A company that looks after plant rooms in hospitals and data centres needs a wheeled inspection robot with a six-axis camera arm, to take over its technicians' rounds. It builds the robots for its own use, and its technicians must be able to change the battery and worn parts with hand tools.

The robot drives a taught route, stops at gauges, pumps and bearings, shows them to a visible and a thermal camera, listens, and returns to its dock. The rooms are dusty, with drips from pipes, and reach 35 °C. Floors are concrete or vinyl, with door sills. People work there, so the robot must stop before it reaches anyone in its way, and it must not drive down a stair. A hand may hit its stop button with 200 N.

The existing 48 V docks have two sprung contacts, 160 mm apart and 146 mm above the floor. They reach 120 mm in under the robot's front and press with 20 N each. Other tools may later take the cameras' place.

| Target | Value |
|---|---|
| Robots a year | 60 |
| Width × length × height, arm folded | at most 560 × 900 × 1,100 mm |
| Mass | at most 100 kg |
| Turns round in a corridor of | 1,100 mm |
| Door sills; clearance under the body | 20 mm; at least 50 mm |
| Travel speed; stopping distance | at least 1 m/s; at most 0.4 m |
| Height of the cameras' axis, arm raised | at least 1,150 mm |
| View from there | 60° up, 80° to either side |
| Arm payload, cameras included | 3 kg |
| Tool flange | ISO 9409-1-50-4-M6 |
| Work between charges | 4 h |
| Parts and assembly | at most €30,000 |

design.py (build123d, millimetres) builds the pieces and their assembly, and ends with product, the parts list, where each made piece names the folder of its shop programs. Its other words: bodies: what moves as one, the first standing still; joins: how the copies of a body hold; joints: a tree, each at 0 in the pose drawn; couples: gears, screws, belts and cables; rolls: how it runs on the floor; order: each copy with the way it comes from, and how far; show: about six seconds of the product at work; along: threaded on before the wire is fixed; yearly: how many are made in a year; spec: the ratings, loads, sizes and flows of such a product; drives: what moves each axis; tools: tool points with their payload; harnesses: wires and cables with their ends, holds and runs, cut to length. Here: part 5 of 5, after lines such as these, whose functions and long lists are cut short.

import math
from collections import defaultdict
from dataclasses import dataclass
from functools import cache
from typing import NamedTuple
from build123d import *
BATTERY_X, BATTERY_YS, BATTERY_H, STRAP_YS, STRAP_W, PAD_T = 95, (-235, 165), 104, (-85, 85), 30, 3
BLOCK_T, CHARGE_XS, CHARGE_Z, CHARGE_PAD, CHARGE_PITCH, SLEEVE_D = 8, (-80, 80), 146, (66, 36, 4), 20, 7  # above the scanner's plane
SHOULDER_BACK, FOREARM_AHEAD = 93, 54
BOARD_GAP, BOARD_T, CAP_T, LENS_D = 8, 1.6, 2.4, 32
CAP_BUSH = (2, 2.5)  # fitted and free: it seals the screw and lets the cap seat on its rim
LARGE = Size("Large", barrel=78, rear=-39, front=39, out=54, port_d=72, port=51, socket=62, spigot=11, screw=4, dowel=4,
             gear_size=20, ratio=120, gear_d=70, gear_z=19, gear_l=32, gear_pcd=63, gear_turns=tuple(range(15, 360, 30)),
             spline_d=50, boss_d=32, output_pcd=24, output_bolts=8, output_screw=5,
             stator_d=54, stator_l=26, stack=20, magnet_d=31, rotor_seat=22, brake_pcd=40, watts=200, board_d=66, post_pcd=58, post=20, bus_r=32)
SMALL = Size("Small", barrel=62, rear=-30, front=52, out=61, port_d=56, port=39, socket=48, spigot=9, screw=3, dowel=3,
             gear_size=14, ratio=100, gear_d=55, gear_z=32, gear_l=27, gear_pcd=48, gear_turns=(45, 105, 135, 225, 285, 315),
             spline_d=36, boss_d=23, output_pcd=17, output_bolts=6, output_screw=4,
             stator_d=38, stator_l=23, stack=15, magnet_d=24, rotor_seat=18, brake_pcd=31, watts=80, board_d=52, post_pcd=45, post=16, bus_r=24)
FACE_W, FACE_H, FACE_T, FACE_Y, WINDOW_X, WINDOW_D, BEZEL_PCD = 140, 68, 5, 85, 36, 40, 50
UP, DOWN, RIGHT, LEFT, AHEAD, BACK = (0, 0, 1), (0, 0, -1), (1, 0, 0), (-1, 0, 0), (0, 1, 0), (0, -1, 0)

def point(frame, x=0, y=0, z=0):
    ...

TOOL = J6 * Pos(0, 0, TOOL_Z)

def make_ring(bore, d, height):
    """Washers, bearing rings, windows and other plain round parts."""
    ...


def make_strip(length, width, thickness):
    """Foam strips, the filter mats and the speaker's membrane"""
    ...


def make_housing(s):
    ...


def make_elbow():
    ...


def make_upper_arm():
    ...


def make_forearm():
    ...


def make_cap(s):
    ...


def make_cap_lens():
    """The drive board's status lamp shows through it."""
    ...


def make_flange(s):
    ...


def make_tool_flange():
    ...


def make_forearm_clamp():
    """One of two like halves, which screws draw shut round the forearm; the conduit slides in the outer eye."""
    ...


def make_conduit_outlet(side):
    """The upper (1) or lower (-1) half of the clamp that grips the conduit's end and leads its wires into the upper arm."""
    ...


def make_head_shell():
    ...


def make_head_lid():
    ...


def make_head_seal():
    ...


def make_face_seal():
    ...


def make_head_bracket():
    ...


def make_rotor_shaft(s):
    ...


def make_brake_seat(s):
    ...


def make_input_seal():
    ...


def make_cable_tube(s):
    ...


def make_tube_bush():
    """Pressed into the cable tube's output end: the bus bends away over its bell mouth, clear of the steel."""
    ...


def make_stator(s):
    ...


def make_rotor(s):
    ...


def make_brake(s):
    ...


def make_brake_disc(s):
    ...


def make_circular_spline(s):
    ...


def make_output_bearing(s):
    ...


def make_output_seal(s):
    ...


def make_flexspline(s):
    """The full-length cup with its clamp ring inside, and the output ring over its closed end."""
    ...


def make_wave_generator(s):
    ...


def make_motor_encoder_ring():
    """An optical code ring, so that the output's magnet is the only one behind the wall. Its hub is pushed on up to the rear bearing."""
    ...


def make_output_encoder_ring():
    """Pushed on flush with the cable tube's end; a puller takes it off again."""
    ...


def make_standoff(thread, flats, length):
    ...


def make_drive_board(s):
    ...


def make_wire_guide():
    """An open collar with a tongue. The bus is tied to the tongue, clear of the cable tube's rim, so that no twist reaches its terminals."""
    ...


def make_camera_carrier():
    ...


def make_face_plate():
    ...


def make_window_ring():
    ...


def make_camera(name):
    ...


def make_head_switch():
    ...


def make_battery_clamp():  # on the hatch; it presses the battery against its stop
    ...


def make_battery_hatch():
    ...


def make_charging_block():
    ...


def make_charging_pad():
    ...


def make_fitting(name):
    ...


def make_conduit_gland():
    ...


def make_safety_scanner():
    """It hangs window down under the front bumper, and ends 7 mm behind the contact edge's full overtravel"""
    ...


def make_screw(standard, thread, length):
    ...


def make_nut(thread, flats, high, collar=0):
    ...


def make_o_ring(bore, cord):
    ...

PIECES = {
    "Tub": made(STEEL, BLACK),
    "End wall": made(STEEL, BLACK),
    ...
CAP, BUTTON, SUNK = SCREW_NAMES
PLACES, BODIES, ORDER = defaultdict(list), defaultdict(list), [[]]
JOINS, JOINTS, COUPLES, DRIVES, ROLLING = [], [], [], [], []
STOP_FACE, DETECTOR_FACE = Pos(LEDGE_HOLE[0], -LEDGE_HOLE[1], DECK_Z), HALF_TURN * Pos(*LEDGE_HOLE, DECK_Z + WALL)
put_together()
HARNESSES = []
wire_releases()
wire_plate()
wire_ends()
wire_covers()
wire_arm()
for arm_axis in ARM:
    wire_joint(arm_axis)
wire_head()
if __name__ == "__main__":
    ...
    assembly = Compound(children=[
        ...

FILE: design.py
        *[at * make_brake_seat(LARGE) for at in PLACES["Large brake seat"]],  # Large brake seat
        *[at * make_brake(LARGE) for at in PLACES["Large brake"]],  # Large brake
        *[at * make_brake_disc(LARGE) for at in PLACES["Large brake disc"]],  # Large brake disc
        *[at * make_screw(SUNK, 3, 10) for at in PLACES["Sunk screw M3x10"]],  # Sunk screw M3x10
        *[at * make_input_seal() for at in PLACES["Input seal"]],  # Input seal
        *[at * make_wave_generator(LARGE) for at in PLACES["Large wave generator"]],  # Large wave generator
        *[at * make_circular_spline(LARGE) for at in PLACES["Large circular spline"]],  # Large circular spline
        *[at * make_output_bearing(LARGE) for at in PLACES["Large output bearing"]],  # Large output bearing
        *[at * make_output_seal(LARGE) for at in PLACES["Large output seal"]],  # Large output seal
        *[at * make_flexspline(LARGE) for at in PLACES["Large flexspline"]],  # Large flexspline
        *[at * make_screw(CAP, 3, 60) for at in PLACES["Cap screw M3x60"]],  # Cap screw M3x60
        *[at * make_flange(LARGE) for at in PLACES["Large flange"]],  # Large flange
        *[at * make_cable_tube(LARGE) for at in PLACES["Large cable tube"]],  # Large cable tube
        *[at * make_tube_bush() for at in PLACES["Tube bush"]],  # Tube bush
        *[at * make_screw(CAP, 5, 12) for at in PLACES["Cap screw M5x12"]],  # Cap screw M5x12
        *[at * make_motor_encoder_ring() for at in PLACES["Motor encoder ring"]],  # Motor encoder ring
        *[at * make_output_encoder_ring() for at in PLACES["Output encoder ring"]],  # Output encoder ring
        *[at * make_standoff(2.5, 4.5, BOARD_GAP) for at in PLACES["Board post"]],  # Board post
        *[at * make_drive_board(LARGE) for at in PLACES["Large drive board"]],  # Large drive board
        *[at * make_wire_guide() for at in PLACES["Wire guide"]],  # Wire guide
        *[at * make_standoff(2.5, 4.5, LARGE.post - CAP_BUSH[0]) for at in PLACES["Large cap post"]],  # Large cap post
        *[at * make_screw(SUNK, 4, 12) for at in PLACES["Sunk screw M4x12"]],  # Sunk screw M4x12
        *[at * make_upper_arm() for at in PLACES["Upper arm"]],  # Upper arm
        *[at * make_elbow() for at in PLACES["Elbow"]],  # Elbow
        *[at * make_ring(0, 3, 8) for at in PLACES["Dowel 3x8"]],  # Dowel 3x8
        *[at * make_forearm() for at in PLACES["Forearm"]],  # Forearm
        *[at * make_housing(SMALL) for at in PLACES["Small housing"]],  # Small housing
        *[at * make_stator(SMALL) for at in PLACES["Small stator"]],  # Small stator
        *[at * make_rotor_shaft(SMALL) for at in PLACES["Small rotor shaft"]],  # Small rotor shaft
        *[at * make_rotor(SMALL) for at in PLACES["Small rotor"]],  # Small rotor
        *[at * make_brake_seat(SMALL) for at in PLACES["Small brake seat"]],  # Small brake seat
        *[at * make_brake(SMALL) for at in PLACES["Small brake"]],  # Small brake
        *[at * make_brake_disc(SMALL) for at in PLACES["Small brake disc"]],  # Small brake disc
        *[at * make_wave_generator(SMALL) for at in PLACES["Small wave generator"]],  # Small wave generator
        *[at * make_circular_spline(SMALL) for at in PLACES["Small circular spline"]],  # Small circular spline
        *[at * make_output_bearing(SMALL) for at in PLACES["Small output bearing"]],  # Small output bearing
        *[at * make_output_seal(SMALL) for at in PLACES["Small output seal"]],  # Small output seal
        *[at * make_flexspline(SMALL) for at in PLACES["Small flexspline"]],  # Small flexspline
        *[at * make_screw(CAP, 3, 55) for at in PLACES["Cap screw M3x55"]],  # Cap screw M3x55
        *[at * make_flange(SMALL) for at in PLACES["Small flange"]],  # Small flange
        *[at * make_cable_tube(SMALL) for at in PLACES["Small cable tube"]],  # Small cable tube
        *[at * make_drive_board(SMALL) for at in PLACES["Small drive board"]],  # Small drive board
        *[at * make_standoff(2.5, 4.5, SMALL.post - CAP_BUSH[0]) for at in PLACES["Small cap post"]],  # Small cap post
        *[at * make_tool_flange() for at in PLACES["Tool flange"]],  # Tool flange
        *[at * make_ring(2.5, 4.4, CAP_BUSH[1]) for at in PLACES["Cap bush"]],  # Cap bush
        *[at * make_cap(LARGE) for at in PLACES["Large cap"]],  # Large cap
        *[at * make_cap_lens() for at in PLACES["Cap lens"]],  # Cap lens
        *[at * make_o_ring(LARGE.chamber, 1.5) for at in PLACES["Large cap seal"]],  # Large cap seal
        *[at * make_screw(BUTTON, 2.5, 8) for at in PLACES["Button screw M2.5x8"]],  # Button screw M2.5x8
        *[at * make_cap(SMALL) for at in PLACES["Small cap"]],  # Small cap
        *[at * make_o_ring(SMALL.chamber, 1.5) for at in PLACES["Small cap seal"]],  # Small cap seal
        *[at * make_ring(0, 6, 12) for at in PLACES["Dowel 6x12"]],  # Dowel 6x12
        *[at * make_head_shell() for at in PLACES["Head shell"]],  # Head shell
        *[at * make_head_bracket() for at in PLACES["Head bracket"]],  # Head bracket
        *[at * make_conduit_gland() for at in PLACES["Conduit gland"]],  # Conduit gland
        *[at * make_fitting("Microphone") for at in PLACES["Microphone"]],  # Microphone
        *[at * make_camera_carrier() for at in PLACES["Camera carrier"]],  # Camera carrier
        *[at * make_camera("Zoom camera") for at in PLACES["Zoom camera"]],  # Zoom camera
        *[at * make_camera("Thermal camera") for at in PLACES["Thermal camera"]],  # Thermal camera
        *[at * make_head_switch() for at in PLACES["Head switch"]],  # Head switch
        *[at * make_screw(BUTTON, 3, 8) for at in PLACES["Button screw M3x8"]],  # Button screw M3x8
        *[at * make_screw(CAP, 4, 18) for at in PLACES["Cap screw M4x18"]],  # Cap screw M4x18
        *[at * make_face_plate() for at in PLACES["Face plate"]],  # Face plate
        *[at * make_o_ring(34, 1.5) for at in PLACES["Window seal"]],  # Window seal
        *[at * make_ring(0, WINDOW_D, 2) for at in PLACES["Glass window"]],  # Glass window
        *[at * make_window_ring() for at in PLACES["Window ring"]],  # Window ring
        *[at * make_ring(0, WINDOW_D, 2) for at in PLACES["Germanium window"]],  # Germanium window
        *[at * make_face_seal() for at in PLACES["Face seal"]],  # Face seal
        *[at * make_head_seal() for at in PLACES["Head seal"]],  # Head seal
        *[at * make_head_lid() for at in PLACES["Head lid"]],  # Head lid
        *[at * make_conduit_outlet(1) for at in PLACES["Upper outlet half"]],  # Upper outlet half
        *[at * make_conduit_outlet(-1) for at in PLACES["Lower outlet half"]],  # Lower outlet half
        *[at * make_forearm_clamp() for at in PLACES["Forearm clamp"]],  # Forearm clamp
        *[at * make_screw(CAP, 4, 20) for at in PLACES["Cap screw M4x20"]],  # Cap screw M4x20
        *[at * make_nut(4, 7, 3.2) for at in PLACES["Nut M4"]],  # Nut M4
        *[at * make_charging_block() for at in PLACES["Charging block"]],  # Charging block
        *[at * make_safety_scanner() for at in PLACES["Safety scanner"]],  # Safety scanner
        *[at * make_charging_pad() for at in PLACES["Charging pad"]],  # Charging pad
        *[at * make_screw(SUNK, 4, 25) for at in PLACES["Sunk screw M4x25"]],  # Sunk screw M4x25
        *[at * make_ring(4.2, SLEEVE_D, BLOCK_T) for at in PLACES["Contact sleeve"]],  # Contact sleeve
        *[at * make_ring(4.3, 12, 1) for at in PLACES["Contact washer"]],  # Contact washer
        *[at * make_screw(BUTTON, 4, 14) for at in PLACES["Button screw M4x14"]],  # Button screw M4x14
        *[at * make_battery_hatch() for at in PLACES["Battery hatch"]],  # Battery hatch
        *[at * make_battery_clamp() for at in PLACES["Battery clamp"]],  # Battery clamp
        *[at * make_strip(140, 18, 1.5 * PAD_T) for at in PLACES["Battery pad"]],  # Battery pad
    ])

product = {
    "name": "Wheeled inspection robot with a camera arm",
    "yearly": 60,
    "pieces": {name: {**({} if "bought" in piece else {"folder": name.lower().replace(" ", "_")}), **{key: value for key, value in piece.items() if value}} for name, piece in PIECES.items()},
    "bodies": dict(BODIES),
    "joins": JOINS,
    "joints": JOINTS,
    "couples": COUPLES,
    "drives": DRIVES,
    "rolls": {"along": AHEAD, "wheels": ROLLING},
    "tools": [{"on": "Tool flange-1", "at": point(TOOL), "payload_kg": 3}],  # the arm's rating, of which the head already takes 2 kg
    "harnesses": HARNESSES,
    "order": ORDER[0],
    "show": [
        {"move": {"roll": 500}, "seconds": 1},
        {"move": {"shoulder": 70, "elbow": -70, "wrist pitch": -15}, "seconds": 1},
        {"move": {"base": 90, "wrist yaw": -90}, "seconds": 1},
        {"move": {"base": -90, "shoulder": SHOULDER_BACK, "elbow": -SHOULDER_BACK - FOREARM_AHEAD, "wrist pitch": -FOREARM_AHEAD, "wrist yaw": 90}, "seconds": 2},
        {"move": {"base": 0, "elbow": 20 - SHOULDER_BACK - FOREARM_AHEAD, "wrist pitch": -75, "wrist yaw": 0, "wrist roll": 30}, "seconds": 1},
        {"move": {"shoulder": 70, "elbow": -70, "wrist pitch": -15, "wrist roll": 0}, "seconds": 1},
        {"move": {"shoulder": 0, "elbow": 0, "wrist pitch": 0}, "seconds": 1},
        {"move": {"roll": 900}, "seconds": 1},
    ],
    "spec": {
        "size": [500, 800, None],
        "grams": 80000,
        "volts": 48,
        "loads": [{"on": "Stop button-1", "newtons": 200, "way": DOWN, "at": point(STOP_FACE, z=50)}],  # a slap of the hand
    },
}
